Hand-over note, customer visit: university laboratory for legged robots

They want a running biped robot: two legs and a trunk, without arms or head. They write their own controllers and run them outdoors, off the tether. Other laboratories would take the same machine. Plan on two robots a year.

What it must do:
- Run at 3 m/s on turf and hard courts, in dry weather.
- Weigh 75 kg ready to run. Each foot must take a landing of 2200 N, three times that weight.
- Carry the laboratory's own two weight plates on the trunk: 5 kg each, 380 mm across, 38 mm thick, bore 30.5 mm.
- Have hip joints 0.8 to 1.0 m above the floor, since results are compared with adult runners.
- Step up 250 mm.
- Stand with its feet flat on a 15° cross slope, turn each foot 30° in or out, and turn the trunk 40° each way against the hips.
- Stand under 1.85 m tall with the plates on, and pass a doorway 700 mm wide.
- Run for 15 minutes on a charge. Drive supply is 48 V DC, to suit their bench supplies.
- Stop from a button on the robot and by radio, despite any single fault in the stop circuit. It must then sink to the ground, not drop.
- Hang from their overhead hoist when switched off, and give a helper something to hold.

Expect falls: a limp leg will run to the ends of its travel, and that must not break anything.

Our side: a small robot builder with machine tools, printers and an electronics bench. We have the usual subcontractors for castings, sheet metal, mouldings, gears, heat treatment, springs, welding, coating and circuit boards.

The designer's answer:

**What a landing and a step ask**

1. **Landing sets the strength.** The 2200 N acts close to the body's middle, and the hip axes lie 172 mm out. Hip roll therefore needs 2200 × 0.172 = 378 N·m.

2. **The step sets the knee.** Thigh and shin are 415 and 420 mm, and the ankle is 70 mm up, so the hips stand at 905 mm. With a foot on a 250 mm step the knee bends about 97° and lies 0.30 m off the line from hip to ankle. One leg lifting 736 N then needs 220 N·m.

**Thirteen axes, and where they sit**

3. **Six axes a leg, and a waist.** Five would save a drive, but without hip yaw a foot can't turn in or out, and without ankle roll it can't lie flat on a cross slope. The waist turns the trunk.

4. **Drives sit high.** Ankle motors at the ankle would be simpler, but would hang 420 mm below the knee. I put them 90 and 213 mm below it, which cuts their inertia about the knee to 5% and 26%.

**Drives that are quick and still strong**

5. **Compound planetary gears of about 23:1, behind flat frameless motors.** A 50:1 strain-wave gear is shorter, but the same motor would turn the joint at 7 rad/s instead of 15, with 4.8 times the reflected rotor inertia. A runner's knee folds some 100° in 0.2 s, a mean of 9 rad/s.

6. **Three motor sizes.** Output is motor torque × ratio × efficiency; the large drive peaks at 15 × 22.9 × 0.93 = 319 N·m.

| Axis | Case | Needs, N·m | Peak (rated), N·m |
|---|---|---|---|
| Hip pitch | 2200 N, 100 mm off axis | 220 | 319 (111) |
| Hip roll | landing | 378 | 394 (145) |
| Hip yaw | sole scrubbing, 2200 × 0.8 × 0.07 | 123 | 151 (55) |
| Knee | step | 220 | 319 (111) |
| Ankle pitch | 2200 N on the ball, 90 mm ahead | 198 | 211 (77), toes 30° up |
| Ankle roll | 2200 N at the sole's edge, 45 mm out | 99 | 113 (41), toes 30° up |
| Waist | trunk of about 0.5 kg·m² at 100 rad/s² | 50 | 151 (55) |

7. **Hip roll gets its own gears.** Even the large drive falls short of 378 N·m. I fill the small drum with a 28.5 mm motor stack and gears of 30.4:1, module 1.25, on four planets. Each pinion tooth takes 394 / 0.0375 / 4 = 2630 N. On a 13 mm face its root sees 2630 / (13 × 1.25) × 4.2 = 680 MPa. Three planets would give 905 MPa, and 1130 if one took a quarter more, above the roughly 1000 MPa that case-hardened steel bears for ever.

8. **Output bearings.** One slim crossed roller bearing carries most outputs. The leg hangs on hip yaw, where I estimate up to 450 N·m of tilt, still to be tested, so that drive has two side by side.

**A knee that folds to 130°**

9. **The knee drive sits 145 mm above the joint.** On the joint, its drum of 77.5 mm radius would run into the upper ankle drive, whose 61 mm radius is centred only 92 mm away. A 64 mm crank and a 146 mm link form a parallelogram, so torque passes one to one.

10. **The price is link force.** The lever shrinks to 23.8 mm when folded, and the link then carries 319 / 0.0238 = 13.4 kN. A trunnion gives the crank a second bearing in the inner thigh plate. The link's eye has 137 mm² of metal, so 98 MPa before the bore's notch and the bush's press fit; its fatigue life has to be worked out with both.

**Ankle and foot**

11. **Two cranks and rods work on one heel post.** Together they pitch the foot; against each other they roll it. Either motion uses both motors. Threads of opposite hand let each rod be turned to set the sole square.

12. **The foot plate is 255 × 90 mm**, milled, on 24 mm of foam and 6 mm of rubber.

**Falling and stopping**

13. **Padded stops.** Waist and hips end on dogs with polyurethane pads, at least 2° past the controller's range. The knee ends on a padded wedge, and the toes-up ankle on a polyurethane sleeve. Toes down has no pad, and in roll the shin plates' tips meet the heel post's tongue bare.

14. **No brakes.** Thirteen would add mass at every joint. At a stop the drivers short their windings, so the robot sinks damped; the safety relay opens two contactors in series 3 s later. Button and radio both lie in two monitored channels.

**Power and cables through turning hips**

15. **One chain a leg.** Each motor has its driver board behind it, with code discs for rotor and output. Power and a CAN pair run from board to board, through 15 mm tubes in the hip drives. There they are tied to a fixed guide at one end and gripped by a grommet at the other, and twist as loose wires between.

16. **Trunk.** A box of milled plates and sheet panels holds a 48 V, 16 Ah pack, computer and power board. A 30 mm steel tube takes the weight plates.

**Making two a year**

- Links, leg plates and housings: milled or turned 7075; the trunk's shelf and sides: 6061. Castings would need patterns for ten pieces a year at most. Where several dowels join two pieces, their holes are reamed through both, and the pair is marked.
- Suns and planets: 16MnCr5, hobbed and case-hardened. Each planet wheel is a separate piece, so that the hob can run out, and is welded to its pinion.
- Ring gears: 42CrMo4, open at both ends for the broach, with rounded roots.
- Covers, guards and battery cradle: laser-sintered PA12, which needs no tooling for curved shells.
- Trunk panels: laser-cut 5052.
- Bought: motors, bearings, rod ends, battery, computer, safety relay, radio stop, inertial unit.

**Assembly and service**

1. Build each drive on the bench. Lower the rotor in on a guide sleeve, which keeps its magnets off the stator.
2. Close each shin round its two ankle drives; add cross, posts, foot and cranks.
3. Close the thigh round knee drive, crank and shin. Add yaw and roll drives.
4. Screw the pitch drives to the pelvis, and the yoke bases to their outputs. Slide each leg in from the front, then fit the rear arm.
5. Set the trunk, with its waist drive, on the pelvis and fit the battery from the front.
6. Fit covers, rods, last panels, bar and plates.

The pack charges through a socket on the lid. Taking it out means removing the lower panel's 14 frame screws and the pack's own four, and unplugging three leads at its back.

**Check against the brief**

The model doesn't have the changes named below yet.

- 3 m/s: to be tested. Unloaded joint speed is 12 to 15 rad/s.
- 75 kg: missed. I estimate 82 kg; 2200 N is then 2.7 times its weight. No single piece gives back 7 kg: will the laboratory run at 82 kg, or must every link and drive be lightened and its strength worked out again?
- 2200 N landing: missed as it stands. Hip roll's peak torque is only 4% over, 394 against 378 N·m, on an assumed gear efficiency of 90%, so it must be measured. The output ring's tooth flanks there see 190 × 2.5 × √(2630 / (13 × 20) × 2.75 / 3.75) = 1290 MPa, above the 800 or so that tempered 42CrMo4 bears for ever: the ring must be harder or wider, and its life is to be tested. With the toes 30° up, the ankle yields if the full force lands more than 96 mm ahead of it, or on the ball's outer edge, which asks 198 / 1.4 + 99 / 0.75 = 273 N·m of one drive's 151. The knee yields if the force passes more than 319 / 2200 = 145 mm behind it, as on the line from hip to ankle at a bend of 46°. Either these drives grow, or the landings they allow are worked out before release.
- Weight plates: met, 30 mm bar in a 30.5 mm bore.
- Hip height: met, 905 mm.
- 250 mm step: to be tested. At 82 kg it takes 240 N·m, over twice the knee's rated torque, for a moment.
- Cross slope, feet, trunk: met, with 20°, 40° and 45°.
- Height and doorway: met, 1639 mm to the plates' top and 566 mm over the bar's plugs.
- 15 minutes: to be tested; 16 Ah / 45 A gives 21.
- 48 V: met, 13 cells × 3.7 V. A bench supply still needs a socket of its own: the lid's only charges, at 5 A.
- Dry weather: met. The driver covers are vented, so rain is excluded.
- Stop: missed as it stands. Two channels by layout; sinking and single faults to be tested. One ENABLE wire a leg tells the drivers to short; stuck live, it lets them drive on for 3 s, so it needs a second path. With the pack cut off outright, the robot folds on to its stops, and one contactor's broken coil does the same. Before release, each driver board must short its windings by itself as soon as its supply fails, and store enough charge to keep them shorted until the robot is down; how much, and where it fits behind the drive, has to be worked out.
- Hoist and helper: to be tested. A lifting eye and a hoop are on the lid; a catch in mid-fall loads them most. The M10 eye is rated for 170 kg at a slant of 45°, and a falling robot can slant further, so a yellow label beside the eye says: eye for hanging, hoop for steadying, neither for catching a fall.
- Falls: to be tested. A motor at peak torque presses the pads far harder than a limp leg. The ankle's bare ends must get pads too.

Three more points stay open: standing on one leg at 82 kg takes 138 of hip roll's 145 N·m rated, too close on an estimated mass, so the motor's heating is to be measured; and torque is read from motor current, so gear friction of 7 to 10% blurs it. With the toes right down and the foot fully rolled, one ankle rod comes within 18° of line with its crank, so that motor's torque must be cut there from 151 to 45 N·m: on a lever of 70 × sin 18° = 21.6 mm the rod then carries 2.1 kN, no more than at peak torque with the crank square. The laboratory writes its own controllers, so the driver boards must hold this limit, which isn't in the model yet.

design.py (build123d, millimetres) builds the pieces and their assembly, and ends with product, the parts list, where each made piece names the folder of its shop programs. Part 1 of 5:

FILE: design.py
import math
from collections import defaultdict
from dataclasses import dataclass, replace
from functools import cache

from build123d import *


# Each link is drawn standing, for the left side: X forward, Y outward, Z up.
LEFT, RIGHT = 1, -1
FRONT, BACK, OUT, IN, UP, DOWN = (1, 0, 0), (-1, 0, 0), (0, 1, 0), (0, -1, 0), (0, 0, 1), (0, 0, -1)

PELVIS_HEIGHT, PELVIS_HEADING, PELVIS_PITCH, PELVIS_LEAN = 921, -89, 15, -25
WAIST_POSE = 22
LEG_POSE = {
    LEFT: {"hip pitch": 17, "hip roll": 26, "hip yaw": 30, "knee": 58, "ankle pitch": -8, "ankle roll": 0},
    RIGHT: {"hip pitch": 10, "hip roll": -17, "hip yaw": -20, "knee": 75, "ankle pitch": 0, "ankle roll": 0},
}
RANGE = {"waist": (-45, 45), "hip pitch": (-35, 110), "hip roll": (-20, 40), "hip yaw": (-40, 40),
         "knee": (0, 130), "ankle pitch": (-45, 40), "ankle roll": (-20, 20)}  # the controller's limits

# ---- Axes
HIP_CANT = 15  # the pitch axes fall outward from the middle of the pelvis
PITCH_FACE, HIP_SPAN = 96, 178  # along a pitch axis to its output face, and to the roll axis
WAIST_FACE = 102
ROLL_FACE, YAW_FACE = 48, 84  # output faces ahead of and under the hip centre
THIGH, SHIN, ANKLE_HEIGHT = 415, 420, 70
KNEE_X = -20  # the knee pin lies behind the leg's centre line, so that the drives pass each other
KNEE_DRIVE_Z, KNEE_CRANK, KNEE_LUG_ANGLE = 145, 64, 36
UPPER_DRIVE_Z, LOWER_DRIVE_Z = -90, -213
ANKLE_CRANK, CRANK_BALL_Y = 70, 66
HEEL_X, HEEL_Y, HEEL_Z = -64, 57, 28
LONG_ROD, SHORT_ROD = 317, 196  # between ball centres
ANKLE_LEVERAGE = {"ankle pitch": 1.4, "ankle roll": 0.75}  # torque of both cranks at the foot over that of one, with the toes 30 degrees up

# ---- Fits and fasteners
SLIP, PRESS, SHRINK, RUN, LEAD_IN = 0.06, 0.04, 0.08, 0.04, 0.5
TIGHT, SNUG, DOWEL_FIT = 0.05, 0.025, 0.02  # interference of needle cups, of ball bearings in aluminium, and of dowels
DOWEL_DEPTH, YOKE_DOWEL_DEPTH, DRILL_POINT = 8.5, 7.5, 118  # blind holes for the pull dowels
STATOR_SHRINK = 0.1  # still tight when a large housing and its stack are 60 K warmer
NEEDLE_PLAY = 0.025  # a raceway over the needles and their m6 pin
NIP = 0.1  # by which a crossed roller's rings stand over their seats, so that the screws clamp them
# Bearing journals (k5) are drawn nominal and listed as pressed
# Every screw in metal is set with medium thread locker
# Where several dowels join two pieces, the two are screwed together and reamed through, then marked: they stay a pair
PITCH = {3: 0.5, 4: 0.7, 5: 0.8, 6: 1, 8: 1.25, 10: 1.5, 18: 0.5}
CLEAR = {3: 3.4, 4: 4.5, 5: 5.5, 6: 6.6, 8: 9, 10: 11}
CAP_HEAD = {3: 5.5, 4: 7, 5: 8.5, 6: 10, 8: 13}
COUNTERBORE = {3: 6.5, 4: 8, 5: 9.5, 6: 11}
BUTTON_HEAD = {3: (5.7, 1.65), 4: (7.6, 2.2), 5: (9.5, 2.75), 6: (10.5, 3.3), 8: (14, 4.4)}
COUNTERSUNK_HEAD = 2.24  # ISO 10642, times the thread
HEX_KEY = {3: 2, 4: 2.5, 5: 3, 6: 4, 8: 5}

# ---- Drives: z runs from the output face to the driver board
# Each reducer is packed with lithium-complex EP grease NLGI 1, ISO VG 150: 12 g in a large one, 8 g in the others
PRESSURE_ANGLE, BACKLASH, RING_ADDENDUM = 20, 0.04, 0.85
RIBS, FLUTE_RADIUS = 12, 6.5
PILOT_HEIGHT, BOSS_HEIGHT, WEB_Z = 2.5, 3.5, 7
RETAINER_Z, HOUSING_Z, SPIGOT = 1, 6, 2
ROLLER_Z, ROLLER_SECTION = 5, 8
CARRIER_Z, CARRIER_PLATE, CARRIER_HUB, POST_WIDTH, POST_ARC = 7.5, 3.5, 2, 11, 24
POST_BORE, POST_CLEAR, POST_CORNER = 44, 1, 2  # of the wedge-shaped posts between four planets
PLANET_WASHER, PLANET_FLOAT = 0.5, 0.15  # at each end of a planet
CHEEK = CARRIER_PLATE + PLANET_WASHER
# The carrier's bearing floats 0.1 each way on an O-ring, which evens out 0.07 of timing error between the planets
CARRIER_JOURNAL, O_RING_CORD, O_RING_GROOVE, SNAP_GROOVE = 19.8, 1, (18.2, 1.4), (19.1, 1.3)
POST_DOWEL, RING_SCREW, RING_DOWEL_SUNK = 3, 3, 8
FLANGE_SCREW, FLANGE_THREAD, FLANGE_NOTCH, RING_SHOULDER = 3, 5.5, 8.5, 2
FLANGE_STATIONS, TENON_WIDTH, TENON_HEIGHT = 24, 6, 3  # two screws to each tenon; the tenons bear 95 MPa at 390 N m without friction
TENON_SLOT = (10, TENON_HEIGHT + 0.3)  # length and depth
# The tenons slip into their slots; anaerobic retaining compound fills the play, so that a reversing torque finds no backlash there
SHIELD_WALL, SHIELD_GAP, SHIELD_FINGER, ROTOR_WEB = 1, 0.5, 2, 3
SUN_BORE, SUN_JOURNAL, SUN_HUB_SEAT, SUN_FLATS, SUN_NECK = 21, 25, 28, 25.6, 30.4
ROTOR_BEARING, CARRIER_BEARING = (25, 37, 7), (20, 27, 4)  # 6805, 6704
END_TURNS, COILS, POLES, STATOR_KEY, KEYWAY_DEPTH = 3, 24, 28, 4, 1
TORQUE_CONSTANT = 0.12  # N m for an ampere of amplitude: 48 V then turns an unloaded 23:1 joint at 15 rad/s
TUBE_BORE, TUBE_OD, TUBE_SEAT, TUBE_Z = 15, 19, 21, 3
CAP_PLATE, BOARD_LIFT, BOARD_BORE, BOARD_T, BOARD_CIRCLE = 3, 4, 20, 1.6, 80
PHASE_PITCH, PHASE_LEAD, SENSOR_PITCH, SENSOR_LEAD, LEAD_SLEEVE = 7, 3, 2.5, 0.6, 4.8
SOCKET_X, SOCKET_Y, SIGNAL_X, SIGNAL_Y = 1.5, 26, 11, 39  # mouths of a driver's XT60 and JST GH sockets
SOCKET_PINS, SOCKET_PEG = 9, 4.7  # Molex 43045: from the mouth to the pins and to the pegs
PEG_PAIRS = {"button": 0, "radio": 4.7, "computer": 10.7}  # between a socket's pegs
HEAT_PAD, HEAT_PAD_X, HEAT_PAD_T = (14, 40), -29, 0.5  # under the driver's three half bridges
ENCODER_D, ENCODER_LIFT, SUN_TAIL = 34.5, 1.3, 1.5  # a code disc lies 0.4 from its sensor, which is 0.9 high
ENCODER_SEAT, ENCODER_T, ENCODER_THREAD, ENCODER_NUT = 18, 2, 2.8, (25, 1.5, 2)  # the output's disc; its nut's diameter, spanner holes and height
STANDOFF, GUIDE_T, GUIDE_EYE, GUIDE_FORK_X, GUIDE_FOOT_X, GUIDE_TIE_X = 6, 2.5, 12, -17, 19.5, 15.5  # the cable guide over a hip drive's board


@dataclass(frozen=True)
class Drive:
    """Sizes of a frameless motor with its compound planetary reducer."""

    size: str
    series: str  # names the pieces that drums of one diameter share
    flange: str
    module: float
    sun_teeth: int
    wheel_teeth: int
    pinion_teeth: int
    efficiency: float
    seat_z: float  # the fixed ring's seat
    wheel_face: float
    pin: float
    needle: tuple  # diameter of the needles, and the width of each of a planet's two rows
    journal: float  # the wheel's seat on the pinion
    carrier_d: float
    seal_d: float  # the rotor hub's nose in the grease shield, which the sun's teeth pass
    boss: float
    pilot: float
    out_circle: float
    out_count: int
    out_screw: int
    roller_bore: float
    cup_d: float
    fixed_circle: float
    fixed_d: float
    fixed_dowel: int
    ring_screw_length: int
    stator_d: float
    stator_bore: float
    stack: float
    core_d: float
    rib_d: float
    flute: float
    tie_circle: float
    tie_screw: int
    motor_rated: float  # N m
    motor_peak: float
    rollers: int = 1  # crossed roller bearings side by side
    drum_end: float = 82  # rear face of the driver ring
    planets: int = 3
    shift: float = 0  # profile shift of pinion and output ring, in modules
    root_round: float = 0.3  # height of a full radius in the rings' roots, in modules
    relief: float = 0  # between the pinion's teeth and the wheel, where they reach past the tips of sun and fixed ring
    post_dowel: tuple = (-0.5, 7)  # outward and sideways of a post's screw
    torque_constant: float = TORQUE_CONSTANT

    fixed_teeth = property(lambda d: d.sun_teeth + 2 * d.wheel_teeth)
    output_teeth = property(lambda d: d.sun_teeth + d.wheel_teeth + d.pinion_teeth)
    carrier_ratio = property(lambda d: 1 / (1 - d.fixed_teeth * d.pinion_teeth / (d.wheel_teeth * d.output_teeth)))
    ratio = property(lambda d: d.carrier_ratio * (1 + d.fixed_teeth / d.sun_teeth))
    orbit = property(lambda d: d.module * (d.sun_teeth + d.wheel_teeth) / 2)
    setback = property(lambda d: (d.rollers - 1) * ROLLER_SECTION)  # of gears and motor, behind a second bearing
    flange_end = property(lambda d: WEB_Z + d.setback / 2)  # the output flange is thicker inside a pair of bearings, so that it doesn't pry on its screws
    roller_end = property(lambda d: ROLLER_Z + d.rollers * ROLLER_SECTION)
    gear_end = property(lambda d: d.seat_z + d.wheel_face)
    post_end = property(lambda d: d.gear_end + PLANET_WASHER)
    planet_length = property(lambda d: d.gear_end - CARRIER_Z - CHEEK - 2 * PLANET_FLOAT)
    pinion_face = property(lambda d: d.planet_length - d.wheel_face)
    cage_d = property(lambda d: d.pin + 2 * d.needle[0])
    raceway = property(lambda d: d.cage_d + NEEDLE_PLAY)
    flange_circle = property(lambda d: d.roller_bore - 5)
    roller_d = property(lambda d: d.roller_bore + 2 * ROLLER_SECTION)
    hub_z = property(lambda d: d.gear_end + CHEEK + SHIELD_GAP)
    sun_necked = property(lambda d: d.module * (d.sun_teeth - 2.5) > SUN_NECK)  # else its teeth run on to the rotor hub, and are its shoulder
    sun_teeth_end = property(lambda d: d.gear_end + 0.5 if d.sun_necked else d.hub_z)
    stack_z = property(lambda d: d.hub_z + SHIELD_WALL + SHIELD_GAP)
    magnet_bore = property(lambda d: d.stator_bore - 12)
    window = property(lambda d: (d.magnet_bore - 54) / 2)  # in the rotor hub's web
    bearing_z = property(lambda d: d.hub_z + 6)
    rear = property(lambda d: d.bearing_z + d.stack + 2)
    lead_r = property(lambda d: d.stator_bore / 2 + 2.5)  # outside the bore, so that the rotor passes the leads
    board_d = property(lambda d: d.stator_bore + 14)
    cap_d = property(lambda d: d.stator_d + 2)
    board_z = property(lambda d: d.rear + BOARD_LIFT)
    encoder_z = property(lambda d: d.board_z + BOARD_T + ENCODER_LIFT)
    tube_end = property(lambda d: d.encoder_z + ENCODER_T + ENCODER_NUT[2])


LARGE = Drive("Large", "Large", "Large", module=1, sun_teeth=42, wheel_teeth=30, pinion_teeth=24, efficiency=0.93,
              seat_z=25.5, wheel_face=10, pin=8, needle=(1, 9.8), journal=18, carrier_d=88, seal_d=45,
              boss=104, pilot=70, out_circle=90, out_count=12, out_screw=6, roller_bore=110, cup_d=107,
              fixed_circle=117, fixed_d=128, fixed_dowel=4, ring_screw_length=16, stator_d=132, stator_bore=110, stack=14,
              core_d=140, rib_d=158, flute=24, tie_circle=146, tie_screw=5, motor_rated=5.2, motor_peak=15)
SMALL = Drive("Small", "Small", "Small", module=0.8, sun_teeth=42, wheel_teeth=30, pinion_teeth=24, efficiency=0.93,
              seat_z=21.5, wheel_face=8, pin=6, needle=(1.5, 8), journal=14, carrier_d=71, seal_d=36,
              boss=68, pilot=40, out_circle=55, out_count=8, out_screw=5, roller_bore=90, cup_d=86,
              fixed_circle=94, fixed_d=102, fixed_dowel=3, ring_screw_length=12, stator_d=104, stator_bore=82, stack=14,
              core_d=112, rib_d=122, flute=17, tie_circle=114, tie_screw=4, motor_rated=2.6, motor_peak=7.1)
ANKLE = replace(SMALL, flange="Ankle", boss=52, pilot=28, out_circle=40, out_count=6)
# Hip roll carries the robot on one leg, 138 N m standing and 378 in a landing: the small drum, filled with a long stack and coarse gears on four planets
ROLL = replace(SMALL, size="Roll", module=1.25, sun_teeth=25, wheel_teeth=19, pinion_teeth=16, efficiency=0.9, seat_z=25.5, wheel_face=11.5,
               planets=4, shift=0.3, root_round=0.22, relief=0.7, post_dowel=(4, 6), ring_screw_length=20,
               pin=LARGE.pin, needle=LARGE.needle, stack=28.5, motor_rated=5.3, motor_peak=14.4, torque_constant=0.114)
# The leg hangs on the hip yaw drive, and tilts it with up to 450 N m: a small drive behind a matched pair of bearings, each of 17 kN static rating
YAW = replace(SMALL, size="Yaw", flange="Yaw", rollers=2, seat_z=SMALL.seat_z + ROLLER_SECTION, drum_end=80)
KNEE_BARREL, KNEE_RIBS = 138, 155  # the shin's lug passes the knee drum's ribs
KNEE_RELIEF = 137.6  # behind the thigh plate's seat, where the stator swells the barrel by 0.09
KNEE_CAP_RIM, KNEE_CAP_SCREWS, KNEE_CAP_HOLE, KNEE_CAP_THREAD, KNEE_CAP_SHRINK = 3, 6, 3.2, 5.5, 0.1
OUTPUT_GRIP, LONG_GRIP = 5.5, 9.5  # metal under the heads of the output screws

# ---- Pelvis and hip
PELVIS_D, PELVIS_BORE, PELVIS_DROP, PELVIS_BACK, PELVIS_WALL = 160, 127, 10, -77, 8
TRUNK_Y, TRUNK_Z, TRUNK_HOLE, IMU_Z, PELVIS_PORT_Z, PELVIS_PORT_D = 24, 22, 16, -14, 34, 22
SADDLE_X, SADDLE_Y, SADDLE_T, SADDLE_HOLE_Z = ROLL_FACE - HOUSING_Z, 36, 21, 13
SADDLE_SCREW_Y, SADDLE_DOWEL_Y = 29, 19.5
SADDLE_CHANNEL, YOKE_CHANNEL = (10, 14), (10, 9)  # width and depth of the cable ways
SADDLE_CABLE_Z = SADDLE_T - YAW_FACE - SADDLE_CHANNEL[1] / 2
HANGER_T, STUB_BORE, STUB_END, STUB_CIRCLE = 9, 34, 115, 42
ROLL_END, HANGER_CEILING, HANGER_DOME = ROLL_FACE + SADDLE_X, 98.5, 102.5
HIP_BEARING = (50, 65, 7)  # 6810
YOKE_GAP, YOKE_BASE_T, YOKE_ARM_T, YOKE_ARM_HALF, YOKE_ARM_D = 56, 13, 10, 45, 107
YOKE_SCREWS, YOKE_DOWELS, ARM_TIE = (-23, 0, 23), (-35, 35), 52
YOKE_STEP, YOKE_BASE_D, YOKE_BASE_LENGTH = 6, 140, 116
YOKE_ROOT = HIP_SPAN - PITCH_FACE - YOKE_STEP
FRONT_CAP_CIRCLE, FRONT_CAP_RIB, ARM_GROMMET_Z = 82, 12, -11
FRONT_CAP, REAR_CAP = (100, 14, FRONT_CAP_CIRCLE, 10), (96, 24, STUB_CIRCLE, TRUNK_HOLE)  # diameter, height, screw circle, cable notch
GUARD_RING_D = 176

# ---- End stops: padded dogs on each link meet ridges on its drive's retainer
# A solid pad of polyurethane, 70 Shore D, lies in a pocket and stands a quarter proud, so that the pocket's lip takes what would crush it.
# A limp leg presses the pads with 7 MPa or less, the folded knee's with 14; a motor's peak torque with 25 to 40.
OVERTRAVEL, DOG_WIDTH = 2, 14
PAD_T, PAD_PROUD, PAD_LIP, PAD_CORNER, KNEE_PAD = 4, 1, 1.5, 1.6, (26, 6)


@dataclass(frozen=True)
class Stop:
    """The boss by which a link lies on a drive's output, and the dogs that stand out from it."""

    name: str
    boss: float
    height: float
    reach: float
    angles: tuple

    tip = property(lambda s: s.boss / 2 + s.reach)
    pad = property(lambda s: (s.reach - PAD_LIP - 0.5, s.height))


SWIVEL_STOP = Stop("Swivel", SMALL.boss, 6, 14, (39.5, 219.5))
ROLL_STOP = Stop("Roll", SMALL.boss, YOKE_GAP - ROLL_FACE, 18.5, (30, 150, 270))
PITCH_STOP = Stop("Pitch", LARGE.boss - 1, YOKE_STEP, 15.5, (42, 222))

# ---- Thigh, from the knee's height
THIGH_GAP, THIGH_PLATE, THIGH_BULGE, THIGH_NECK = 32, 8, 84, 52
THIGH_FACE = THIGH_GAP + THIGH_PLATE
HEAD_TOP = THIGH - YAW_FACE - YAW.drum_end
HEAD_DISC, HEAD_SCREW_Z, HEAD_SCREW_X, HEAD_DOWELS = 10, 232, (-40, -27, 27, 40), [(x, 220) for x in (-45, 45)]
HEAD_SUNK, HEAD_POCKET, HEAD_HOLES, HORN_Z, PLATE_TIP = 3.5, (88, 29, 9), (-8, 8), 176, -28
KNEE_FACE = 8  # the knee drive's output face, outward of the leg's middle
KNEE_BEARING, KNEE_LIP = (20, 42, 16), 2  # 3004; the link pulls with 5 to 13 kN at the knee's peak torque
CRANK_T, CRANK_STEP, LINK_WIDTH, LINK_EYE, LINK_SHANK = 12, 2.5, 17, 30, 16
LINK_BUSH, LUG_HOLE, LUG_RADIUS, KNEE_RADIUS = (16, 22, 16), 14, 16, 22  # HN1616
CRANK_BUSH = (25, 32, 18)  # HK2518; it takes half of the link's pull
TRUNNION_BORE, TRUNNION_SEAT, TRUNNION_TAPER, TRUNNION_FLANGE, TRUNNION_CIRCLE = 12, 28, 6, (62, 5), 48
TRUNNION_Z, TRUNNION_END = -PILOT_HEIGHT - 0.5, -KNEE_FACE - THIGH_GAP - CRANK_BUSH[2]
LINK_Y = KNEE_FACE - CRANK_T - 1
CRANK_COLLAR, COLLAR_END, PIN_FILLET = 21, -CRANK_T - 0.7, 0.5
CLIP_GROOVE, CLIP_Z = (15.2, 1.1), COLLAR_END - LINK_WIDTH - 0.6  # DIN 471 for a shaft of 16
CRANK_PIN_END = CLIP_Z - 3.2
COVER_TOP, COVER_TIP, OUTER_COVER_Y, INNER_COVER_Y, COVER_WALL = 223, -40, 89, 60, 2.5
COVER_CROWN_Z, COVER_SWEEP, COVER_GRIP = 95, 360, 4
LUG = (KNEE_X + KNEE_CRANK * math.sin(math.radians(KNEE_LUG_ANGLE)), KNEE_CRANK * math.cos(math.radians(KNEE_LUG_ANGLE)))
LINK_LENGTH = math.hypot(KNEE_X, KNEE_DRIVE_Z)
THIGH_WAYS = ((-38, 211), (-22, 56))  # cable holes in the outer plate
VENT_SCREWS = [(x, 69) for x in (-26, 26)]  # of the outer cover, under its vents
THIGH_WINDOW_X, THIGH_WINDOW = 46, (64, 32)  # in the inner plate
KNEE_STOP_T, KNEE_STOP_TOP = 7, ((-8, 94), (-42, 94))
KNEE_STOP_SCREWS, KNEE_STOP_DOWELS = ((-10, 69), (-32, 76)), ((-21, 58), (-19, 85))
KNEE_STOPS = {"straight": (RANGE["knee"][0] - 0.2, 51), "folded": (RANGE["knee"][1] + 0.2, 69)}  # bend, and the pad's middle along the shin's edge
KNEE_SWING = RANGE["knee"][0] - 3, RANGE["knee"][1] / 2, RANGE["knee"][1] + 3  # the calf's cover stays clear over this, past both stops

# ---- Shin, from the knee's height, and foot, from the ankle
SHIN_GAP, SHIN_PLATE, ANKLE_GAP, ANKLE_BOSS, ANKLE_BOSS_D = 25, 6, 17, 10, 26
SHIN_FACE = SHIN_GAP + SHIN_PLATE
SHIN_TAPER, SHIN_SUNK = (-280, -360), 0.5
SHIN_FRONT, SHIN_BACK = (-340, -150, 420), (-106, -344, -100)  # centre and radius of the frame's front edge, and of the hollow behind, into which the heel swings
GUARD_FRONT, GUARD_TOP = ((60, -352), (106, -150), (88, -10)), 24
GUARD_SCREWS = ((46, -20), (52, -266))
GUARD_EDGE, GUARD_TIE, GUARD_TIE_SUNK = 14, (4.8, 1.3), 0.7  # the tie's width and thickness
UPPER_TIE, LOWER_TIE_Z = (54, -31), SHIN_BACK[1]
CRANK_RING, CRANK_RING_HOLES = 72, 16  # the ring of small holes round each ankle crank
CALF_RADIUS = SMALL.rib_d / 2 + 1.5
ANKLE_CRANK_T, ANKLE_CRANK_STEP, ANKLE_CRANK_TIP = 18, 9, 9  # the arm passes over the cables at the shin's windows
ANKLE_LAND_R, ANKLE_LAND_H = 44, 4  # the arm is thicker where it is narrow, since the overhung ball twists it
ANKLE_RELIEF_R, ANKLE_RELIEF_H = 64, 2.5  # under the arm's tip, which passes over the rim of the next driver's cover
SHIN_WINDOW_X, SHIN_WINDOW_D, SHIN_SPACER, SHIN_SPACER_D = 45, 22, (12, -372), 15
ANKLE_BUFFER_D, ANKLE_BUFFER_LENGTH = 28, 33  # a sleeve of the pads' polyurethane on the shin's spacer, on which the toe post stops
SHIN_WINDOW_Z = (UPPER_DRIVE_Z + LOWER_DRIVE_Z) / 2
SHIN_POCKET, SHIN_POCKET_DEPTH = ((33, 0, 6.5), (52, -14.5, 6.5), (52, 14.5, 6.5)), 1.5  # three-cornered, round each window
ANKLE_COVER_D, ANKLE_COVER_H, ANKLE_COVER_CIRCLE, COVER_NOTCH = 118, 12, 111, 34
ANKLE_BUSH = (12, 16, 10)  # HN1210
PIN_PLAY, PIN_LOCK, PIN_GROOVE = 0.02, 5, (10, 5.4)  # the ankle pin's fit in the cross, its set screw, and its groove's diameter and width
CROSS_HALF, POST_HALF, HEEL_SHAFT, HEEL_BOSS = 13.5, 11, 17, 28
SIDE_PLAY, END_PLAY = 0.15, 0.1  # at each thrust washer of the cross: between the shin plates, and between the foot's posts
THRUST_WASHER = (12, 24, 1.5)
CROSS_SIDE, CROSS_END = (gap - play - THRUST_WASHER[2] for gap, play in ((ANKLE_GAP, SIDE_PLAY), (CROSS_HALF, END_PLAY)))
BALL_D, BALL_WIDTH, EYE_D, EYE_WIDTH, EYE_REACH, EYE_THREAD = 18, 16, 25, 7, 36, 16
ROD_D, ROD_SCREW, ROD_ENGAGED, ROD_THREAD = 10, 8, 12, 20
HEEL, TOE, FOOT_WIDTH, FOOT_TOP, FOOT_PLATE, SOLE_T, SOLE_PROUD = -115, 140, 90, -30, 10, 6, 1.5
CUSHION_T = ANKLE_HEIGHT + FOOT_TOP - FOOT_PLATE - SOLE_T
TOE_POST_SCREWS, HEEL_POST_SCREWS, CUSHION_SLOT, SOLE_SLOT = (32, 46), (-34, -50), 18, 6  # screws of grade 12.9, set to 14 N m
TOE_POST_DOWEL, TONGUE_DOWEL, HEEL_POST_DOWEL, FOOT_DOWEL_LENGTH = 20, 6, -20, 14  # they take the twist that the slanting rods put on the posts
TOE_POST_END, TONGUE_END, TONGUE_T = 52, CROSS_HALF - 0.5, 8  # the shin plates' tips meet the heel post's tongue at the ends of roll

# ---- Torso, from its underside
TORSO_DEPTH, TORSO_WIDTH, TORSO_HEIGHT = 176, 240, 384
FLOOR_T, FRAME_T, PANEL_T, POCKET_FLOOR, FLOOR_POCKET, EDGE_THREAD = 10, 8, 2, 3, 6, 10
TORSO_INSIDE = TORSO_WIDTH - 2 * FRAME_T
SHELF_Z, LID_Z = 228, TORSO_HEIGHT - FRAME_T
DECK_SCREW_X, PANEL_SCREW_Y, PANEL_SCREW_Z = (-70, -24, 24, 70), (-84, -28, 28, 84), (40, 100, 165, 250, 315)
PANEL_RAIL, PANEL_RAIL_Z = (184, 12, 6), 68  # the stiffener behind the lower panel's row of screws
BAR_Z, BAR_D, BAR_WALL, BAR_LENGTH, BAR_HUB, BAR_HUB_CIRCLE = 314, 30, 3, 560, 20, 62
PLATE_D, PLATE_T, PLATE_KG = 380, 38, 5
COLLAR_D, HUB_FLANGE, COLLAR_T, COLLAR_HUB = 130, 76, 7, 46
BUMPER_H, BUMPER_T, BUMPER_GRIP = 56, 8, 6
BATTERY, BATTERY_X = (100, 200, 130), 30
BATTERY_SOCKETS = {"supply": (-62, 19.5, 7.4), "switch": (84, 7.9, 6.3), "charge": (62, 9, 4.6)}  # y, width and height
BATTERY_SOCKET_Z, BATTERY_STRAP_Z, BATTERY_STRAP = 105, 85, (120, 25, 6)
CRADLE_H, CRADLE_BACK, CRADLE_FRONT, CRADLE_PLAY = 10, 5, 60, 0.3
BRAKE_RESISTOR, BRAKE_RESISTOR_Z, BRAKE_RESISTOR_HOLES = (110, 60, 12), 312, (90, 40)  # behind the upper panel's four screws
COMPUTER, COMPUTER_X = (104, 120, 38), 26
POWER_BOARD, POWER_BOARD_X, POWER_BOARD_LIFT = (90, 200), 30, 8
POWER_SOCKETS = {"battery": -76, "radio": -54, "button": -39, "waist": -23, "right": 14, "left": 42, "computer": 77}
BRAKE_SOCKET, SIGNAL_BESIDE, FUSE_PEG = (34, 80), 13, (-15, -3.6)  # a chain's signal socket and its fuse count from its power socket
POWER_REFS = {name: f"J{k}" for k, name in enumerate(("battery", "left", "right", "waist", "computer", "button", "radio", "brake",
                                                     "left signals", "right signals", "waist signals", "relay"), 1)}
RELAY, RELAY_X, RELAY_SOCKET = (70, 88, 25), 7, (30, 30)  # the safety relay under the lid, and where its cable drops to the power board
CHAIN_AMPS = {"left": 20, "right": 20, "waist": 3}  # rms in running
WAIST_WAY_X, GLAND_X, GLAND_Y = -36, -70, 40
CABLE_POST_X, CABLE_POST = -57, (8, 100)
RADIO, RADIO_AT, WHIP_AT, WHIP_LENGTH = (44, 70, 14), (-44, 132), (-60, 27), 105
HANDLE_X, HANDLE_SPAN, HANDLE_HEIGHT, HANDLE_ROD, HANDLE_BEND, HANDLE_TAIL = 30, 110, 76, 10, 35, 11
EYE_AT, STOP_AT, SWITCH_AT, ANTENNA_AT = (66, 0), (-46, 0), (-46, 50), (30, 80)
CHARGE_AT, CHARGE_DEPTH = (-46, -50), 16
LID_NUT = (10, 16, 5)  # thread, flats and height
LID_LABEL, LID_LABEL_AT = (34, 76, 0.5), (64, 64)  # beside the eye, in front of the hoop
STOP_DEPTH, SWITCH_DEPTH, GLAND_LENGTH, UNIT_THREAD = 34, 28, 16, 10
IMU, IMU_HOLES, IMU_THREAD = (32, 28, 13), ((-12, -10), (12, 10)), 8.5
COMPUTER_SOCKETS = {"supply": (42, 19.4, 7.4), "antenna": (24, 7, 7), "sensor": (-6, 6.6, 4.6)}  # y, width and height

# ---- Cables
TRUNK_D, SENSOR_CABLE_D, GROMMET_T, FLUTE_HOLE, TRUNK_BUSH_X, SHIN_TIE, TIE_SPAN = 8, 4, 8, 11, -68, (18, -10), 9
TRUNK_GLAND, SENSOR_GLAND = 16, 12
CAN_CABLE, CAN_CABLE_D = "2x0.08 screened twisted pair, 120 ohm, PTFE torsion cable", 2.2
CLIP_ANGLE, CLIP_REACH, CLIP_LIFT, CLIP_TAB = 38, 7.5, 3.2, 2.4  # the inertial unit's cable clip, up the pelvis's back
YOKE_GROMMET_X = 46
INLINE_X = -2  # the plug pairs lie beside the roll axis
INLINE_PLUGS = {"yoke": ((24, 5.5), (38, 5.5)), "hip": ((30, 6), (27, 16))}  # y and z in the cap, of the power and the signal pair
FORKS = {  # where a bus cable parts, which way it runs there, and the lengths on to its power plug and its signal plug
    "inward": ((30, 13, 3), (0, 1, -0.3), (22, 34.5)), "straight": ((39, 32, 2), (1, 0, 0), (24.5, 26.5)), "outward": ((33, 51, 1), (0.3, 1, 0), (33, 24)),
    "guide": ((GUIDE_TIE_X, 0, 8.3), (1, 0, 0), (46, 66)), "behind": ((30, 10, 3), (0.25, 1, -0.3), (25.5, 38.5)),
    "yoke": ((30, 9, 5.5), (0, 1, 0), (26, 44)), "roll": ((31, 9, 5.5), (0, 1, 0), (23.5, 43.5)),
    "hip": ((30, 13, 8), (0, 1, 0), (27, 35)), "stub": ((30, 13, 8), (0, 1, 0), (25.5, 33.5)), "power board": ((-54, 6, -4), (0.3, 0, 1), (37, 50)),
}
CUT_LENGTHS = {  # from hold to hold
    "left trunk": (130, 112, 215, 27), "right trunk": (150, 112, 215, 27), "yoke cable": (155, 94, 44),
    "hip roll cable": (53, 120), "hip cable": (88,), "hip yaw cable": (24, 8.5, 138, 9, 140),
    "knee cable": (85, 56), "upper ankle cable": (80, 140, 120, 99), "lower ankle cable": (118,),
    "waist cable": (135, 147), "battery lead": (46, 135), "computer cable": (90,), "stop button cable": (145,), "radio stop cable": (130, 80), "relay cable": (90,),
    "inertial unit cable": (145, 95, 175, 44), "main switch cable": (130, 135), "antenna cable": (285,), "charge cable": (135, 205), "brake cable": (70,),
}


# ======== Sketches and features that many pieces share


def polar(radius, angle):
    return radius * math.cos(math.radians(angle)), radius * math.sin(math.radians(angle))


def mouth(at, out, x=None):
    """A place on a face, with z pointing out of the material."""
    return Location(Plane(at, x_dir=x or (OUT if abs(out[0]) > 0.9 else FRONT), z_dir=out))


def circle_of(diameter, angles, z, out=UP):
    return [mouth((*polar(diameter / 2, a), z), out) for a in angles]


def spaced(count, start=None):
    """Evenly spaced angles that straddle the x axis, or begin at start."""
    return [(180 / count if start is None else start) + k * 360 / count for k in range(count)]


def within(frame, mouths):
    return [frame * m for m in mouths]


def raised(mouths, height):
    return [m * Pos(0, 0, height) for m in mouths]


def flank(y):
    """The side-view sketch plane at y: x forward, y up. A positive extrusion goes inward."""
    return Plane.XZ.offset(-y)


def half_section(*corners):
    """The section of a turned piece, from corners (diameter, z) or (diameter, z, chamfer)."""
    with BuildSketch(Plane.XZ) as section:
        Polygon(*[(d / 2, z) for d, z, *_ in corners], align=None)
        for d, z, *size in corners:
            if size:
                chamfer(section.vertices().sort_by_distance((d / 2, z))[0], size[0])
    return section.sketch


def outline(*corners):
    """A flat outline, from corners (x, y) or (x, y, radius), anticlockwise."""
    with BuildSketch() as shape:
        Polygon(*[c[:2] for c in corners], align=None)
        for x, y, *radius in corners:
            if radius:
                fillet(shape.vertices().sort_by_distance((x, y))[0], radius[0])
    return shape.sketch


def belt(*circles):
    """The outline that runs anticlockwise round circles (x, y, radius) and their tangents; a negative radius is a hollow."""
    tangents = []
    for (x0, y0, r0), (x1, y1, r1) in zip(circles, circles[1:] + circles[:1]):
        nx, ny = polar(1, math.degrees(math.atan2(y1 - y0, x1 - x0) - math.acos((r0 - r1) / math.hypot(x1 - x0, y1 - y0))))
        tangents.append((Vector(x0 + r0 * nx, y0 + r0 * ny), Vector(x1 + r1 * nx, y1 + r1 * ny)))
    with BuildSketch() as shape:
        with BuildLine():
            for (start, end), (onward, _) in zip(tangents, tangents[1:] + tangents[:1]):
                Line(start, end)
                TangentArc(end, onward, tangent=end - start)
        make_face()
    return shape.sketch


def tooth_flank(module, teeth, internal=False, shift=0, root_round=0):
    """Root radius, and three points (radius, half angle) up an involute flank. For a ring they bound a tooth space."""
    pitch, alpha = module * teeth / 2, math.radians(PRESSURE_ANGLE)
    base, datum = pitch * math.cos(alpha), pitch + shift * module
    root, tip = (datum - RING_ADDENDUM * module, datum + (1.25 - root_round) * module) if internal else (datum - 1.25 * module, datum + module)
    thickness = (math.pi / 2 + 2 * shift * math.tan(alpha)) * module + (BACKLASH if internal else -BACKLASH)
    at_base = thickness / (2 * pitch) + math.tan(alpha) - alpha
    rolls = [(r, math.acos(base / r)) for r in (max(root, base), datum, tip)]
    return root, [(r, math.degrees(at_base - math.tan(a) + a)) for r, a in rolls]


@cache
def gear_outline(module, teeth, internal=False, shift=0, root_round=0):
    """Involute teeth with one on +x; for a ring, the toothed opening."""
    root, points = tooth_flank(module, teeth, internal, shift, root_round)
    (foot_r, foot), _, (tip_r, tip) = points
    with BuildLine() as tooth:
        for way in (-1, 1):
            ThreePointArc(*[polar(r, way * half) for r, half in points])
            if foot_r > root:
                Line(polar(root, way * foot), polar(foot_r, way * foot))
        if root_round:
            ThreePointArc(polar(tip_r, -tip), (tip_r + root_round * module, 0), polar(tip_r, tip))
        else:
            Line(polar(tip_r, -tip), polar(tip_r, tip))
        Line(polar(root, foot), polar(root, 360 / teeth - foot))
    return Face(Wire([edge.rotate(Axis.Z, a) for a in spaced(teeth, 0) for edge in tooth.edges()]))


def vent_slots(radius, pitch, width):
    """Rows of staggered slots that fill a circle."""
    rows = int(radius / pitch - 0.3)
    with BuildSketch() as shape:
        for row in range(-rows, rows + 1):
            chord = 2 * math.sqrt(radius**2 - (row * pitch) ** 2)
            count = 2 + (row + rows) % 2
            with Locations((0, row * pitch)), GridLocations(chord / count, 0, count, 1):
                SlotOverall(chord / count - width, width)
    return shape.sketch


def drill(mouths, diameter, depth):
    with Locations(*mouths):
        Cylinder(diameter / 2, depth, align=(Align.CENTER, Align.CENTER, Align.MAX), mode=Mode.SUBTRACT)


def boss(mouths, diameter, height):
    with Locations(*mouths):
        Cylinder(diameter / 2, height, align=(Align.CENTER, Align.CENTER, Align.MIN))


def countersink(mouths, diameter, hole):
    with Locations(*mouths):
        Cone(hole / 2, diameter / 2, (diameter - hole) / 2, align=(Align.CENTER, Align.CENTER, Align.MAX), mode=Mode.SUBTRACT)


def tap_blind(mouths, size, depth):
    """A blind thread, drilled three pitches deeper."""
    drill(mouths, size, depth)
    drill(mouths, size - PITCH[size], depth + 3 * PITCH[size])


def dowel_hole(mouths, size, depth, fit=DOWEL_FIT):
    """A blind reamed hole, with room under the reamer."""
    drill(mouths, size - fit, depth)
    drill(mouths, size - 0.2, depth + 1)


def pull_dowel_hole(mouths, depth):
    """Drilled through the mating piece with a twist drill, whose point it ends in."""
    dowel_hole(mouths, 6, depth)
    with Locations(*raised(mouths, -depth - 1)):
        Cone(0, 2.9, 2.9 / math.tan(math.radians(DRILL_POINT / 2)), align=(Align.CENTER, Align.CENTER, Align.MAX), mode=Mode.SUBTRACT)


def counterbore(mouths, size, sunk, depth):
    drill(mouths, CLEAR[size], depth)
    drill(mouths, COUNTERBORE[size], sunk)


def seat(mouths, diameter, depth):
    """A fitting bore with its lead-in."""
    drill(mouths, diameter, depth)
    countersink(mouths, diameter + 2 * LEAD_IN, diameter)


def handed(part, side):
    return part if side == LEFT else mirror(part, Plane.XZ)


# ======== Drives

RIB_ANGLES = spaced(RIBS)
SHORT_ANGLES = spaced(4)  # ribs whose screws hold only the retainer
TIE_ANGLES = [a for a in RIB_ANGLES if a not in SHORT_ANGLES]  # ribs whose bolts go on into the link
TENON_ANGLES = spaced(FLANGE_STATIONS)[::3]
RING_SCREW_ANGLES, RING_DOWEL_ANGLES = spaced(8)[::2], spaced(8)[1::2]  # the dowels take the fixed ring's torque


def phase_leads(d):
    return [(-d.lead_r, k * PHASE_PITCH) for k in (-1, 0, 1)]


def sensor_leads(d):
    """Of the thermistor in the winding."""
    return [(d.lead_r, way * SENSOR_PITCH / 2) for way in (-1, 1)]


def lead_sleeves(d):
    return [*phase_leads(d), (d.lead_r, 0)]


def stator_key(d, radius):
    return [mouth((radius, 0, d.stack_z + d.stack / 2), FRONT)]


def knee_cap_screws(radius):
    return [Rot(0, 0, a) * mouth((radius, 0, LARGE.rear), FRONT) for a in spaced(KNEE_CAP_SCREWS, RIB_ANGLES[0])]


def flange_screws(d, z=BOSS_HEIGHT):
    return circle_of(d.flange_circle, [a for a in spaced(FLANGE_STATIONS) if a not in TENON_ANGLES], z, DOWN)


def tenons(d, length, width):
    """They take the torque from the output ring into the flange."""
    with BuildSketch(Plane.XY.offset(d.flange_end)) as shape:
        with PolarLocations(d.flange_circle / 2 - 0.25, len(TENON_ANGLES), TENON_ANGLES[0]):
            RectangleRounded(length, width, 0.3)
    return shape.sketch


def output_screws(d, z=0):
    return circle_of(d.out_circle, spaced(d.out_count), z, DOWN)


def output_dowel(d, z=0, out=DOWN):
    return circle_of(d.out_circle, [180], z, out)


def post_dowels(d, z):
    """They take the twist that the stepped planets put between carrier and plate."""
    outward, sideways = d.post_dowel
    return [Rot(0, 0, a) * Pos(d.orbit + outward, sideways, z) for a in spaced(d.planets)]


def ring_opening(d, teeth, shift=0):
    return gear_outline(d.module, teeth, True, shift, d.root_round)


def hub_seat(diameter):
    """Round with two flats, which take the rotor's torque into the sun."""
    with BuildSketch() as shape:
        Circle(diameter / 2)
        Rectangle(SUN_FLATS, 2 * diameter, mode=Mode.INTERSECT)
    return shape.sketch


def flutes(d, angles=spaced(RIBS, 0)):
    """The cooling flutes between a drum's ribs."""
    with BuildSketch() as shape:
        with Locations(*[Rot(0, 0, a) * Pos(d.core_d / 2 + d.flute / 2, 0) for a in angles]):
            RectangleRounded(d.flute, d.flute, FLUTE_RADIUS)
    return shape.sketch


def retainer_bore(d, frame, front):
    """The stepped bore that clamps a drive's roller bearing and shrouds its output."""
    inside = [frame * Pos(0, 0, HOUSING_Z)]
    seat(inside, d.roller_d + SLIP, HOUSING_Z - ROLLER_Z)
    drill(inside, d.roller_d - 6, HOUSING_Z - BOSS_HEIGHT + 0.5)
    drill(inside, d.boss + 2, HOUSING_Z - front)


def output_mount(d, frame, thickness, grip, way=None):
    """Pilot, dowel hole and counterbores of a piece that lies on a drive's output; way narrows the opening behind the pilot."""
    seat([frame], d.pilot, PILOT_HEIGHT + 0.5 if way else thickness)
    if way:
        drill([frame], way, thickness)
    counterbore(within(frame, output_screws(d, -thickness)), d.out_screw, thickness - grip, thickness)
    drill(within(frame, output_dowel(d, out=UP)), d.out_screw, thickness)


def dog_outline(stop):
    """Each dog has a pocket in either flank, between the boss and the lip at its tip."""
    with BuildSketch() as shape:
        Circle(stop.boss / 2)
        with Locations(*[Rot(0, 0, a) * Pos(stop.tip, 0) for a in stop.angles]):
            Rectangle(stop.tip, DOG_WIDTH - 2 * (PAD_T - PAD_PROUD), align=(Align.MAX, Align.CENTER))
            Rectangle(PAD_LIP, DOG_WIDTH, align=(Align.MAX, Align.CENTER))
        fillet([v for v in shape.vertices() if math.hypot(v.X, v.Y) < math.hypot(stop.tip - PAD_LIP, DOG_WIDTH / 2 - 1)], PAD_CORNER)
    return shape.sketch


def dog_pads(stop):
    x, y = stop.tip - PAD_LIP - stop.pad[0] / 2, DOG_WIDTH / 2 + PAD_PROUD
    return [Rot(0, 0, a) * Pos(x, way * y, -stop.height) * Rot(0, 0, -way * 90) for a in stop.angles for way in (-1, 1)]


def pad_outline(length):
    """The struck face lies on x = 0."""
    return outline((0, -length / 2), (PAD_T, -length / 2, PAD_CORNER), (PAD_T, length / 2, PAD_CORNER), (0, length / 2))


def make_stop_pad(length, height):
    with BuildPart() as pad:
        extrude(pad_outline(length), height)
    return pad.part


def stop_ridge(stop, travel):
    """A ring on a retainer's face, open where the dogs travel from one angle to another."""
    outside, half = stop.tip + 0.5, DOG_WIDTH / 2 + PAD_PROUD
    with BuildSketch(Plane.XY.offset(RETAINER_Z)) as ridge:
        Circle(outside)
        Circle(stop.boss / 2 + 2, mode=Mode.SUBTRACT)
        for low, high in (sorted(a + end for end in travel) for a in stop.angles):
            first, last = ([Vector(x, way * half).rotate(Axis.Z, end + way * OVERTRAVEL) for x in (outside / 2, 2 * outside)] for way, end in ((-1, low), (1, high)))
            Polygon(*first, polar(2 * outside, (low + high) / 2), *last[::-1], align=None, mode=Mode.SUBTRACT)
    extrude(ridge.sketch, RETAINER_Z + stop.height - 0.5, DOWN)


def make_housing(d, barrel_z=None):
    """Ribbed drum with seats for roller bearing, fixed ring, stator and end cap. The knee's is turned plain behind barrel_z."""
    front, cap_z, web_z, web_bore = HOUSING_Z + NIP, d.rear - CAP_PLATE, d.roller_end + RING_SHOULDER + 0.5, d.cup_d + 2
    ribs = KNEE_RIBS if barrel_z else d.rib_d
    back = [(ribs, d.rear), (d.cap_d, d.rear, LEAD_IN)]
    if barrel_z:
        land, end = barrel_z + THIGH_PLATE, d.rear + KNEE_CAP_RIM
        back = [(ribs, barrel_z), (KNEE_BARREL - SLIP, barrel_z), (KNEE_BARREL - SLIP, land), (KNEE_RELIEF, land + 1), (KNEE_RELIEF, end, 0.3), (d.cap_d, end, 0.3)]
    with BuildPart() as housing:
        revolve(half_section(
            (d.roller_d, front, LEAD_IN), (ribs, front), *back, (d.cap_d, cap_z),
            (d.stator_d, cap_z, 0.3), (d.stator_d, d.stack_z), (d.fixed_d, d.stack_z, 0.3), (d.fixed_d, d.seat_z), (web_bore, d.seat_z),
            (web_bore, web_z), (d.roller_d - 5, web_z), (d.roller_d - 5, d.roller_end), (d.roller_d, d.roller_end)), Axis.Z)
        extrude(flutes(d), d.rear, mode=Mode.SUBTRACT)
        drill(circle_of(d.tie_circle, TIE_ANGLES, d.rear), CLEAR[d.tie_screw], d.rear)
        tap_blind(circle_of(d.tie_circle, SHORT_ANGLES, front, DOWN), d.tie_screw, 10)
        drill(stator_key(d, d.core_d / 2), STATOR_KEY, d.core_d - d.stator_d)
        drill(circle_of(d.fixed_circle, RING_SCREW_ANGLES, d.seat_z), RING_SCREW, d.seat_z - web_z)
        drill(circle_of(d.fixed_circle, RING_DOWEL_ANGLES, d.seat_z), d.fixed_dowel - DOWEL_FIT, d.seat_z - web_z)
        if barrel_z:
            drill(knee_cap_screws(KNEE_RELIEF / 2), KNEE_CAP_HOLE, KNEE_RELIEF - d.cap_d)
    return housing.part


def make_retainer(d, side=None):
    """Clamps the roller bearing's outer ring. The small one stops waist and hip yaw; a large one with a side stops that hip's pitch."""
    with BuildPart() as retainer:
        with BuildSketch(Plane.XY.offset(RETAINER_Z)):
            Circle(d.rib_d / 2)
        extrude(amount=HOUSING_Z - RETAINER_Z)
        extrude(flutes(d, [a for a in spaced(RIBS, 0) if d is SMALL or a % 90]), HOUSING_Z, mode=Mode.SUBTRACT)
        retainer_bore(d, Location(), RETAINER_Z)
        drill(circle_of(d.tie_circle, RIB_ANGLES, HOUSING_Z), CLEAR[d.tie_screw], HOUSING_Z)
        if d is SMALL:
            stop_ridge(SWIVEL_STOP, RANGE["waist"])
        if side:
            stop_ridge(PITCH_STOP, [side * (90 + end) for end in RANGE["hip pitch"]])
            drill(circle_of(d.tie_circle, spaced(4, 0), HOUSING_Z), 3, HOUSING_Z)
    return retainer.part


def make_driver_ring(d):
    """Carries a small drum's ribs on round the driver board."""
    bore, spigot = d.cap_d - 4, d.cap_d - SLIP
    with BuildPart() as ring:
        revolve(half_section(
            (d.cap_d, d.rear, LEAD_IN), (d.rib_d, d.rear), (d.rib_d, d.drum_end), (spigot, d.drum_end), (spigot, d.drum_end + SPIGOT - 0.2, LEAD_IN),
            (bore, d.drum_end + SPIGOT - 0.2), (bore, d.rear + SPIGOT), (d.cap_d, d.rear + SPIGOT)), Axis.Z)
        extrude(flutes(d), d.drum_end, mode=Mode.SUBTRACT)
        drill(circle_of(d.tie_circle, TIE_ANGLES, d.drum_end), CLEAR[d.tie_screw], d.drum_end)
    return ring.part

def make_output_flange(d):
    """Carries the link. It and the output ring are screwed together over the roller bearing's inner ring, which centres both."""
    pilot, shoulder = d.pilot - SLIP, d.roller_bore + 5
    with BuildPart() as flange:
        revolve(half_section(
            (d.pilot - 3, -PILOT_HEIGHT), (pilot, -PILOT_HEIGHT, LEAD_IN), (pilot, 0), (d.boss, 0, LEAD_IN), (d.boss, BOSS_HEIGHT),
            (shoulder, BOSS_HEIGHT), (shoulder, ROLLER_Z), (d.roller_bore, ROLLER_Z), (d.roller_bore, d.flange_end, 0.3),
            (TUBE_SEAT, d.flange_end), (TUBE_SEAT, TUBE_Z, LEAD_IN), (d.pilot - 3, TUBE_Z)), Axis.Z)
        drill(output_screws(d), d.out_screw, d.flange_end)
        drill(output_dowel(d), d.out_screw - DOWEL_FIT, d.flange_end)
        extrude(tenons(d, 4.5, TENON_WIDTH - SLIP), TENON_HEIGHT, UP)
        drill(flange_screws(d, 0), FLANGE_NOTCH, BOSS_HEIGHT)
        drill(flange_screws(d), CLEAR[FLANGE_SCREW], d.flange_end)
        countersink(flange_screws(d), COUNTERSUNK_HEAD * FLANGE_SCREW, CLEAR[FLANGE_SCREW])
    return flange.part


def make_output_ring(d):
    """Internal gear, open at both ends, with the shoulder that clamps the roller bearing and slots for the flange's tenons.

    Broached instead of wire-eroded"""
    front, end, shoulder, collar_end = d.flange_end + NIP, d.seat_z - 1, d.roller_bore + 5, d.roller_end + RING_SHOULDER
    recess, teeth_z = d.module * (d.output_teeth + 2.5 + 2 * d.shift) + 0.3, CARRIER_Z + CARRIER_PLATE + d.setback
    with BuildPart() as ring:
        revolve(half_section(
            (0, teeth_z), (recess, teeth_z), (recess, front), (d.roller_bore, front, 0.3), (d.roller_bore, d.roller_end), (shoulder, d.roller_end),
            (shoulder, collar_end), (d.cup_d, collar_end), (d.cup_d, end, LEAD_IN), (0, end)), Axis.Z)
        tap_blind(flange_screws(d, front), FLANGE_SCREW, FLANGE_THREAD)
        extrude(tenons(d, TENON_SLOT[0], TENON_WIDTH), TENON_SLOT[1], UP, mode=Mode.SUBTRACT)
        extrude(ring_opening(d, d.output_teeth, d.shift), end, UP, mode=Mode.SUBTRACT)
    return ring.part


def make_fixed_ring(d):
    """Internal gear, broached instead of wire-eroded"""
    with BuildPart() as ring:
        with BuildSketch():
            Circle((d.fixed_d - SLIP) / 2)
        extrude(amount=d.wheel_face)
        chamfer(ring.edges().filter_by(GeomType.CIRCLE), LEAD_IN)
        extrude(ring_opening(d, d.fixed_teeth), d.wheel_face, UP, mode=Mode.SUBTRACT)
        drill(circle_of(d.fixed_circle, RING_SCREW_ANGLES, d.wheel_face), CLEAR[RING_SCREW], d.wheel_face)
        drill(circle_of(d.fixed_circle, RING_DOWEL_ANGLES, d.wheel_face), d.fixed_dowel, d.wheel_face)
    return ring.part


def make_sun(d):
    """Hollow sun gear, which is also the rotor's shaft."""
    front, teeth_end, end, press = d.seat_z - 0.5 + d.relief, d.sun_teeth_end, d.rear + SUN_TAIL, SUN_HUB_SEAT + PRESS
    neck = [(SUN_NECK, teeth_end), (SUN_NECK, d.hub_z)] if d.sun_necked else []
    with BuildPart() as sun:
        extrude(Plane.XY.offset(front) * gear_outline(d.module, d.sun_teeth), teeth_end - front, UP)
        revolve(half_section(
            (0, teeth_end), *neck, (press, d.hub_z), (press, d.bearing_z, 0.3),
            (SUN_JOURNAL, d.bearing_z), (SUN_JOURNAL, end, 0.3), (0, end)), Axis.Z)
        with BuildSketch(Plane.XY.offset(d.hub_z)), GridLocations(SUN_FLATS + SUN_NECK, 0, 2, 1):
            Rectangle(SUN_NECK, SUN_NECK)
        extrude(amount=end, mode=Mode.SUBTRACT)
        drill([Pos(0, 0, end)], SUN_BORE, end)
    return sun.part


def make_planet_pinion(d):
    """The planet's small step; its bore is the needles' raceway.

    The wheel is pressed on soft, in a jig whose ball gauges time a marked tooth of each step within 0.005, and laser-welded round the end face.
    The pair is hardened as one; bore and end faces are ground last, held on the pitch line."""
    with BuildPart() as pinion:
        extrude(gear_outline(d.module, d.pinion_teeth, shift=d.shift), d.pinion_face - d.relief, UP)
        if d.relief:
            boss([Pos(0, 0, d.pinion_face - d.relief)], d.journal + 3, d.relief)
        revolve(half_section((0, d.pinion_face), (d.journal + DOWEL_FIT, d.pinion_face), (d.journal + DOWEL_FIT, d.planet_length, 0.3), (0, d.planet_length)), Axis.Z)
        drill([Pos(0, 0, d.planet_length)], d.raceway, d.planet_length)
    return pinion.part


def make_planet_wheel(d):
    """The planet's large step, a piece of its own so that the hob can run out"""
    with BuildPart() as wheel:
        extrude(gear_outline(d.module, d.wheel_teeth), d.wheel_face, UP)
        seat([mouth((0, 0, 0), DOWN)], d.journal, d.wheel_face)
    return wheel.part


def make_carrier(d):
    plate_end = CARRIER_Z + CARRIER_PLATE
    with BuildPart() as carrier:
        with BuildSketch(Plane.XY.offset(CARRIER_Z)):
            Circle(d.carrier_d / 2)
        extrude(amount=CARRIER_PLATE)
        boss([Pos(0, 0, plate_end)], CARRIER_BEARING[1] + 3, CARRIER_HUB)
        with BuildSketch(Plane.XY.offset(plate_end)) as posts:
            if d.planets == 3:
                with PolarLocations(d.orbit - 0.5, d.planets, 180 / d.planets):
                    SlotCenterToCenter(round(d.orbit * math.radians(POST_ARC)), POST_WIDTH, rotation=90)
            else:
                Circle(d.carrier_d / 2)
                Circle(POST_BORE / 2, mode=Mode.SUBTRACT)
                with PolarLocations(d.orbit, d.planets):
                    Circle(d.module * (d.wheel_teeth / 2 + 1) + POST_CLEAR, mode=Mode.SUBTRACT)
                fillet(posts.vertices(), POST_CORNER)
        extrude(amount=d.post_end - plate_end)
        seat([mouth((0, 0, CARRIER_Z), DOWN)], CARRIER_BEARING[1] - SNUG, CARRIER_BEARING[2])
        drill([Pos(0, 0, d.gear_end)], CARRIER_BEARING[1] - 2, d.gear_end)
        drill(circle_of(2 * d.orbit, spaced(d.planets, 0), plate_end), d.pin - DOWEL_FIT, CARRIER_PLATE)
        dowel_hole(post_dowels(d, d.post_end), POST_DOWEL, 7)
        tap_blind(circle_of(2 * d.orbit, spaced(d.planets), d.post_end), 4, 10)
    return carrier.part


def make_carrier_plate(d):
    """Its pin and dowel holes are reamed in one holding with the carrier's, while it is screwed to the posts."""
    with BuildPart() as plate:
        with BuildSketch():
            Circle(d.carrier_d / 2)
            Circle(math.ceil(d.module * (d.sun_teeth + 4) / 2), mode=Mode.SUBTRACT)
        extrude(amount=CARRIER_PLATE)
        drill(circle_of(2 * d.orbit, spaced(d.planets, 0), CARRIER_PLATE), d.pin, CARRIER_PLATE)
        drill(post_dowels(d, CARRIER_PLATE), POST_DOWEL, CARRIER_PLATE)
        screws = circle_of(2 * d.orbit, spaced(d.planets), CARRIER_PLATE)
        drill(screws, CLEAR[4], CARRIER_PLATE)
        countersink(screws, COUNTERSUNK_HEAD * 4, CLEAR[4])
    return plate.part


def make_grease_shield(d):
    """Walls the gears off from the motor, and ends in a gap seal on the rotor hub.

    It lies in sealant on the fixed ring; its fingers reach between the coils to the stator's stack, which keeps it there."""
    foot, outside, wall, hole = d.module * (d.fixed_teeth + 5), d.fixed_d - 0.4, d.carrier_d + 1.6, d.seal_d + 0.6
    web, top = d.gear_end + SHIELD_GAP, d.hub_z + SHIELD_WALL
    with BuildPart() as shield:
        revolve(half_section(
            (foot, d.gear_end), (outside, d.gear_end), (outside, web + SHIELD_WALL), (wall + 2 * SHIELD_WALL, web + SHIELD_WALL), (wall + 2 * SHIELD_WALL, top),
            (hole, top), (hole, d.hub_z), (wall, d.hub_z), (wall, web), (foot, web)), Axis.Z)
        boss(circle_of(outside - SHIELD_FINGER - 0.2, spaced(COILS)[::2], web), SHIELD_FINGER, d.stack_z - web)
        drill(circle_of(d.fixed_circle, RING_SCREW_ANGLES, top), BUTTON_HEAD[RING_SCREW][0] + 0.3, top)
    return shield.part


def make_rotor_hub(d):
    """Spoked cup between sun and magnet ring; the rotor's bearings lie inside it, and its nose runs in the grease shield."""
    rim, end, web_end = d.magnet_bore - SLIP, d.stack_z + d.stack, d.stack_z + ROTOR_WEB
    with BuildPart() as hub:
        revolve(half_section(
            (SUN_JOURNAL, d.hub_z, 1.8), (d.seal_d, d.hub_z), (d.seal_d, d.stack_z), (rim, d.stack_z, LEAD_IN), (rim, end), (d.magnet_bore + 4, end),
            (d.magnet_bore + 4, end + 1), (d.magnet_bore - 5, end + 1), (d.magnet_bore - 5, web_end), (36, web_end), (36, d.bearing_z - 0.5),
            (SUN_JOURNAL, d.bearing_z - 0.5)), Axis.Z)
        extrude(hub_seat(SUN_HUB_SEAT), d.bearing_z, UP, mode=Mode.SUBTRACT)
        drill(circle_of((d.magnet_bore - 5 + d.seal_d) / 2, spaced(6), web_end), d.window, ROTOR_WEB)
    return hub.part


def make_end_cap(d, screwed=False):
    """Closes the motor room, holds the rotor's bearings and carries the driver board, which sheds its heat into the land.

    Its rim is the rear pilot, on which the next link bears. The knee's has no link behind it: its rim lies in the barrel, with lugs for six screws."""
    outside, width = ROTOR_BEARING[1] - SNUG, ROTOR_BEARING[2]
    plate_z, pilot, top = d.rear - CAP_PLATE, d.cap_d - SLIP, d.rear + (KNEE_CAP_RIM if screwed else SPIGOT)
    land = d.cap_d + (KNEE_CAP_SHRINK if screwed else SHRINK)
    rim = [(land, top, 0.3)] if screwed else [(land, d.rear - 0.5), (pilot, d.rear), (pilot, top, LEAD_IN)]
    with BuildPart() as cap:
        revolve(half_section(
            (outside, d.bearing_z, LEAD_IN), (outside + 7, d.bearing_z, LEAD_IN), (outside + 7, plate_z), (land, plate_z, LEAD_IN),
            *rim, (d.cap_d - 6, top), (d.cap_d - 6, d.rear), (outside, d.rear, LEAD_IN), (outside, d.rear - width), (outside - 3, d.rear - width),
            (outside - 3, d.bearing_z + width), (outside, d.bearing_z + width)), Axis.Z)
        if screwed:
            with BuildSketch(Plane.XY.offset(d.rear)) as lugs:
                Circle(d.cap_d / 2 - 1)
                Circle(d.cap_d / 2 - 3, mode=Mode.SUBTRACT)
                with PolarLocations(d.cap_d / 2 - 6, KNEE_CAP_SCREWS, RIB_ANGLES[0]):
                    Circle(4.5)
                fillet([v for v in lugs.vertices() if abs(math.hypot(v.X, v.Y) - d.cap_d / 2 + 3) < 0.01 and abs(v.Y) > 1], 2.5)
            extrude(amount=KNEE_CAP_RIM)
            tap_blind(knee_cap_screws(land / 2), 3, KNEE_CAP_THREAD)
        boss(circle_of(BOARD_CIRCLE, spaced(4), d.rear), 7, BOARD_LIFT)
        drill(circle_of(BOARD_CIRCLE, spaced(4), d.board_z), 3, BOARD_LIFT + CAP_PLATE)
        with BuildSketch(Plane.XY.offset(d.rear)), Locations((HEAT_PAD_X, 0)):
            RectangleRounded(*HEAT_PAD, 1)
        extrude(amount=BOARD_LIFT - HEAT_PAD_T)
        drill([Pos(x, y, d.rear) for x, y in lead_sleeves(d)], LEAD_SLEEVE + 0.2, CAP_PLATE)
    return cap.part


def make_rotor_spacer(d):
    """Between the inner rings of the rotor's bearings."""
    return make_sleeve(SUN_JOURNAL + 0.1, SUN_JOURNAL + 3.5, d.rear - d.bearing_z - 2 * ROTOR_BEARING[2])


def tube_grooves(d):
    """Root diameter, front and back of the grooves for the O-ring under the carrier's bearing, and for the snap ring behind it."""
    front, width = CARRIER_Z + d.setback, CARRIER_BEARING[2]
    return [(root, z, z + wide) for (root, wide), z in ((O_RING_GROOVE, front + (width - O_RING_GROOVE[1]) / 2), (SNAP_GROOVE, front + width))]


def make_cable_tube(d):
    """Turns with the output: shields the cables from the sun, and brings the output's angle to the board. Its rear shoulder sets the code disc's gap."""
    press, front, journal = TUBE_SEAT + PRESS, CARRIER_Z + d.setback, CARRIER_JOURNAL
    journal_end = front + CARRIER_BEARING[2] + 3
    grooves = [corner for root, z0, z1 in tube_grooves(d) for corner in ((journal, z0), (root, z0), (root, z1), (journal, z1))]
    with BuildPart() as tube:
        revolve(half_section(
            (TUBE_BORE, TUBE_Z - 1.5, 2), (TUBE_SEAT + 3, TUBE_Z - 1.5), (TUBE_SEAT + 3, TUBE_Z), (press, TUBE_Z), (press, front), (journal, front),
            *grooves, (journal, journal_end, 0.3), (TUBE_OD, journal_end), (TUBE_OD, d.encoder_z), (ENCODER_SEAT, d.encoder_z),
            (ENCODER_SEAT, d.tube_end, 0.3), (TUBE_BORE, d.tube_end, LEAD_IN)), Axis.Z)
    return tube.part


def make_encoder_nut():
    """M18x0.5, for a pin spanner: clamps the output's code disc on the tube's shoulder."""
    outside, hole, height = ENCODER_NUT
    with BuildPart() as nut:
        with BuildSketch():
            Circle(outside / 2)
            Circle(ENCODER_SEAT / 2, mode=Mode.SUBTRACT)
        extrude(amount=height)
        drill(circle_of((outside + ENCODER_SEAT) / 2, spaced(2), height), hole, height)
    return nut.part


def guide_screws(z):
    return circle_of(BOARD_CIRCLE, spaced(4)[1:3], z)
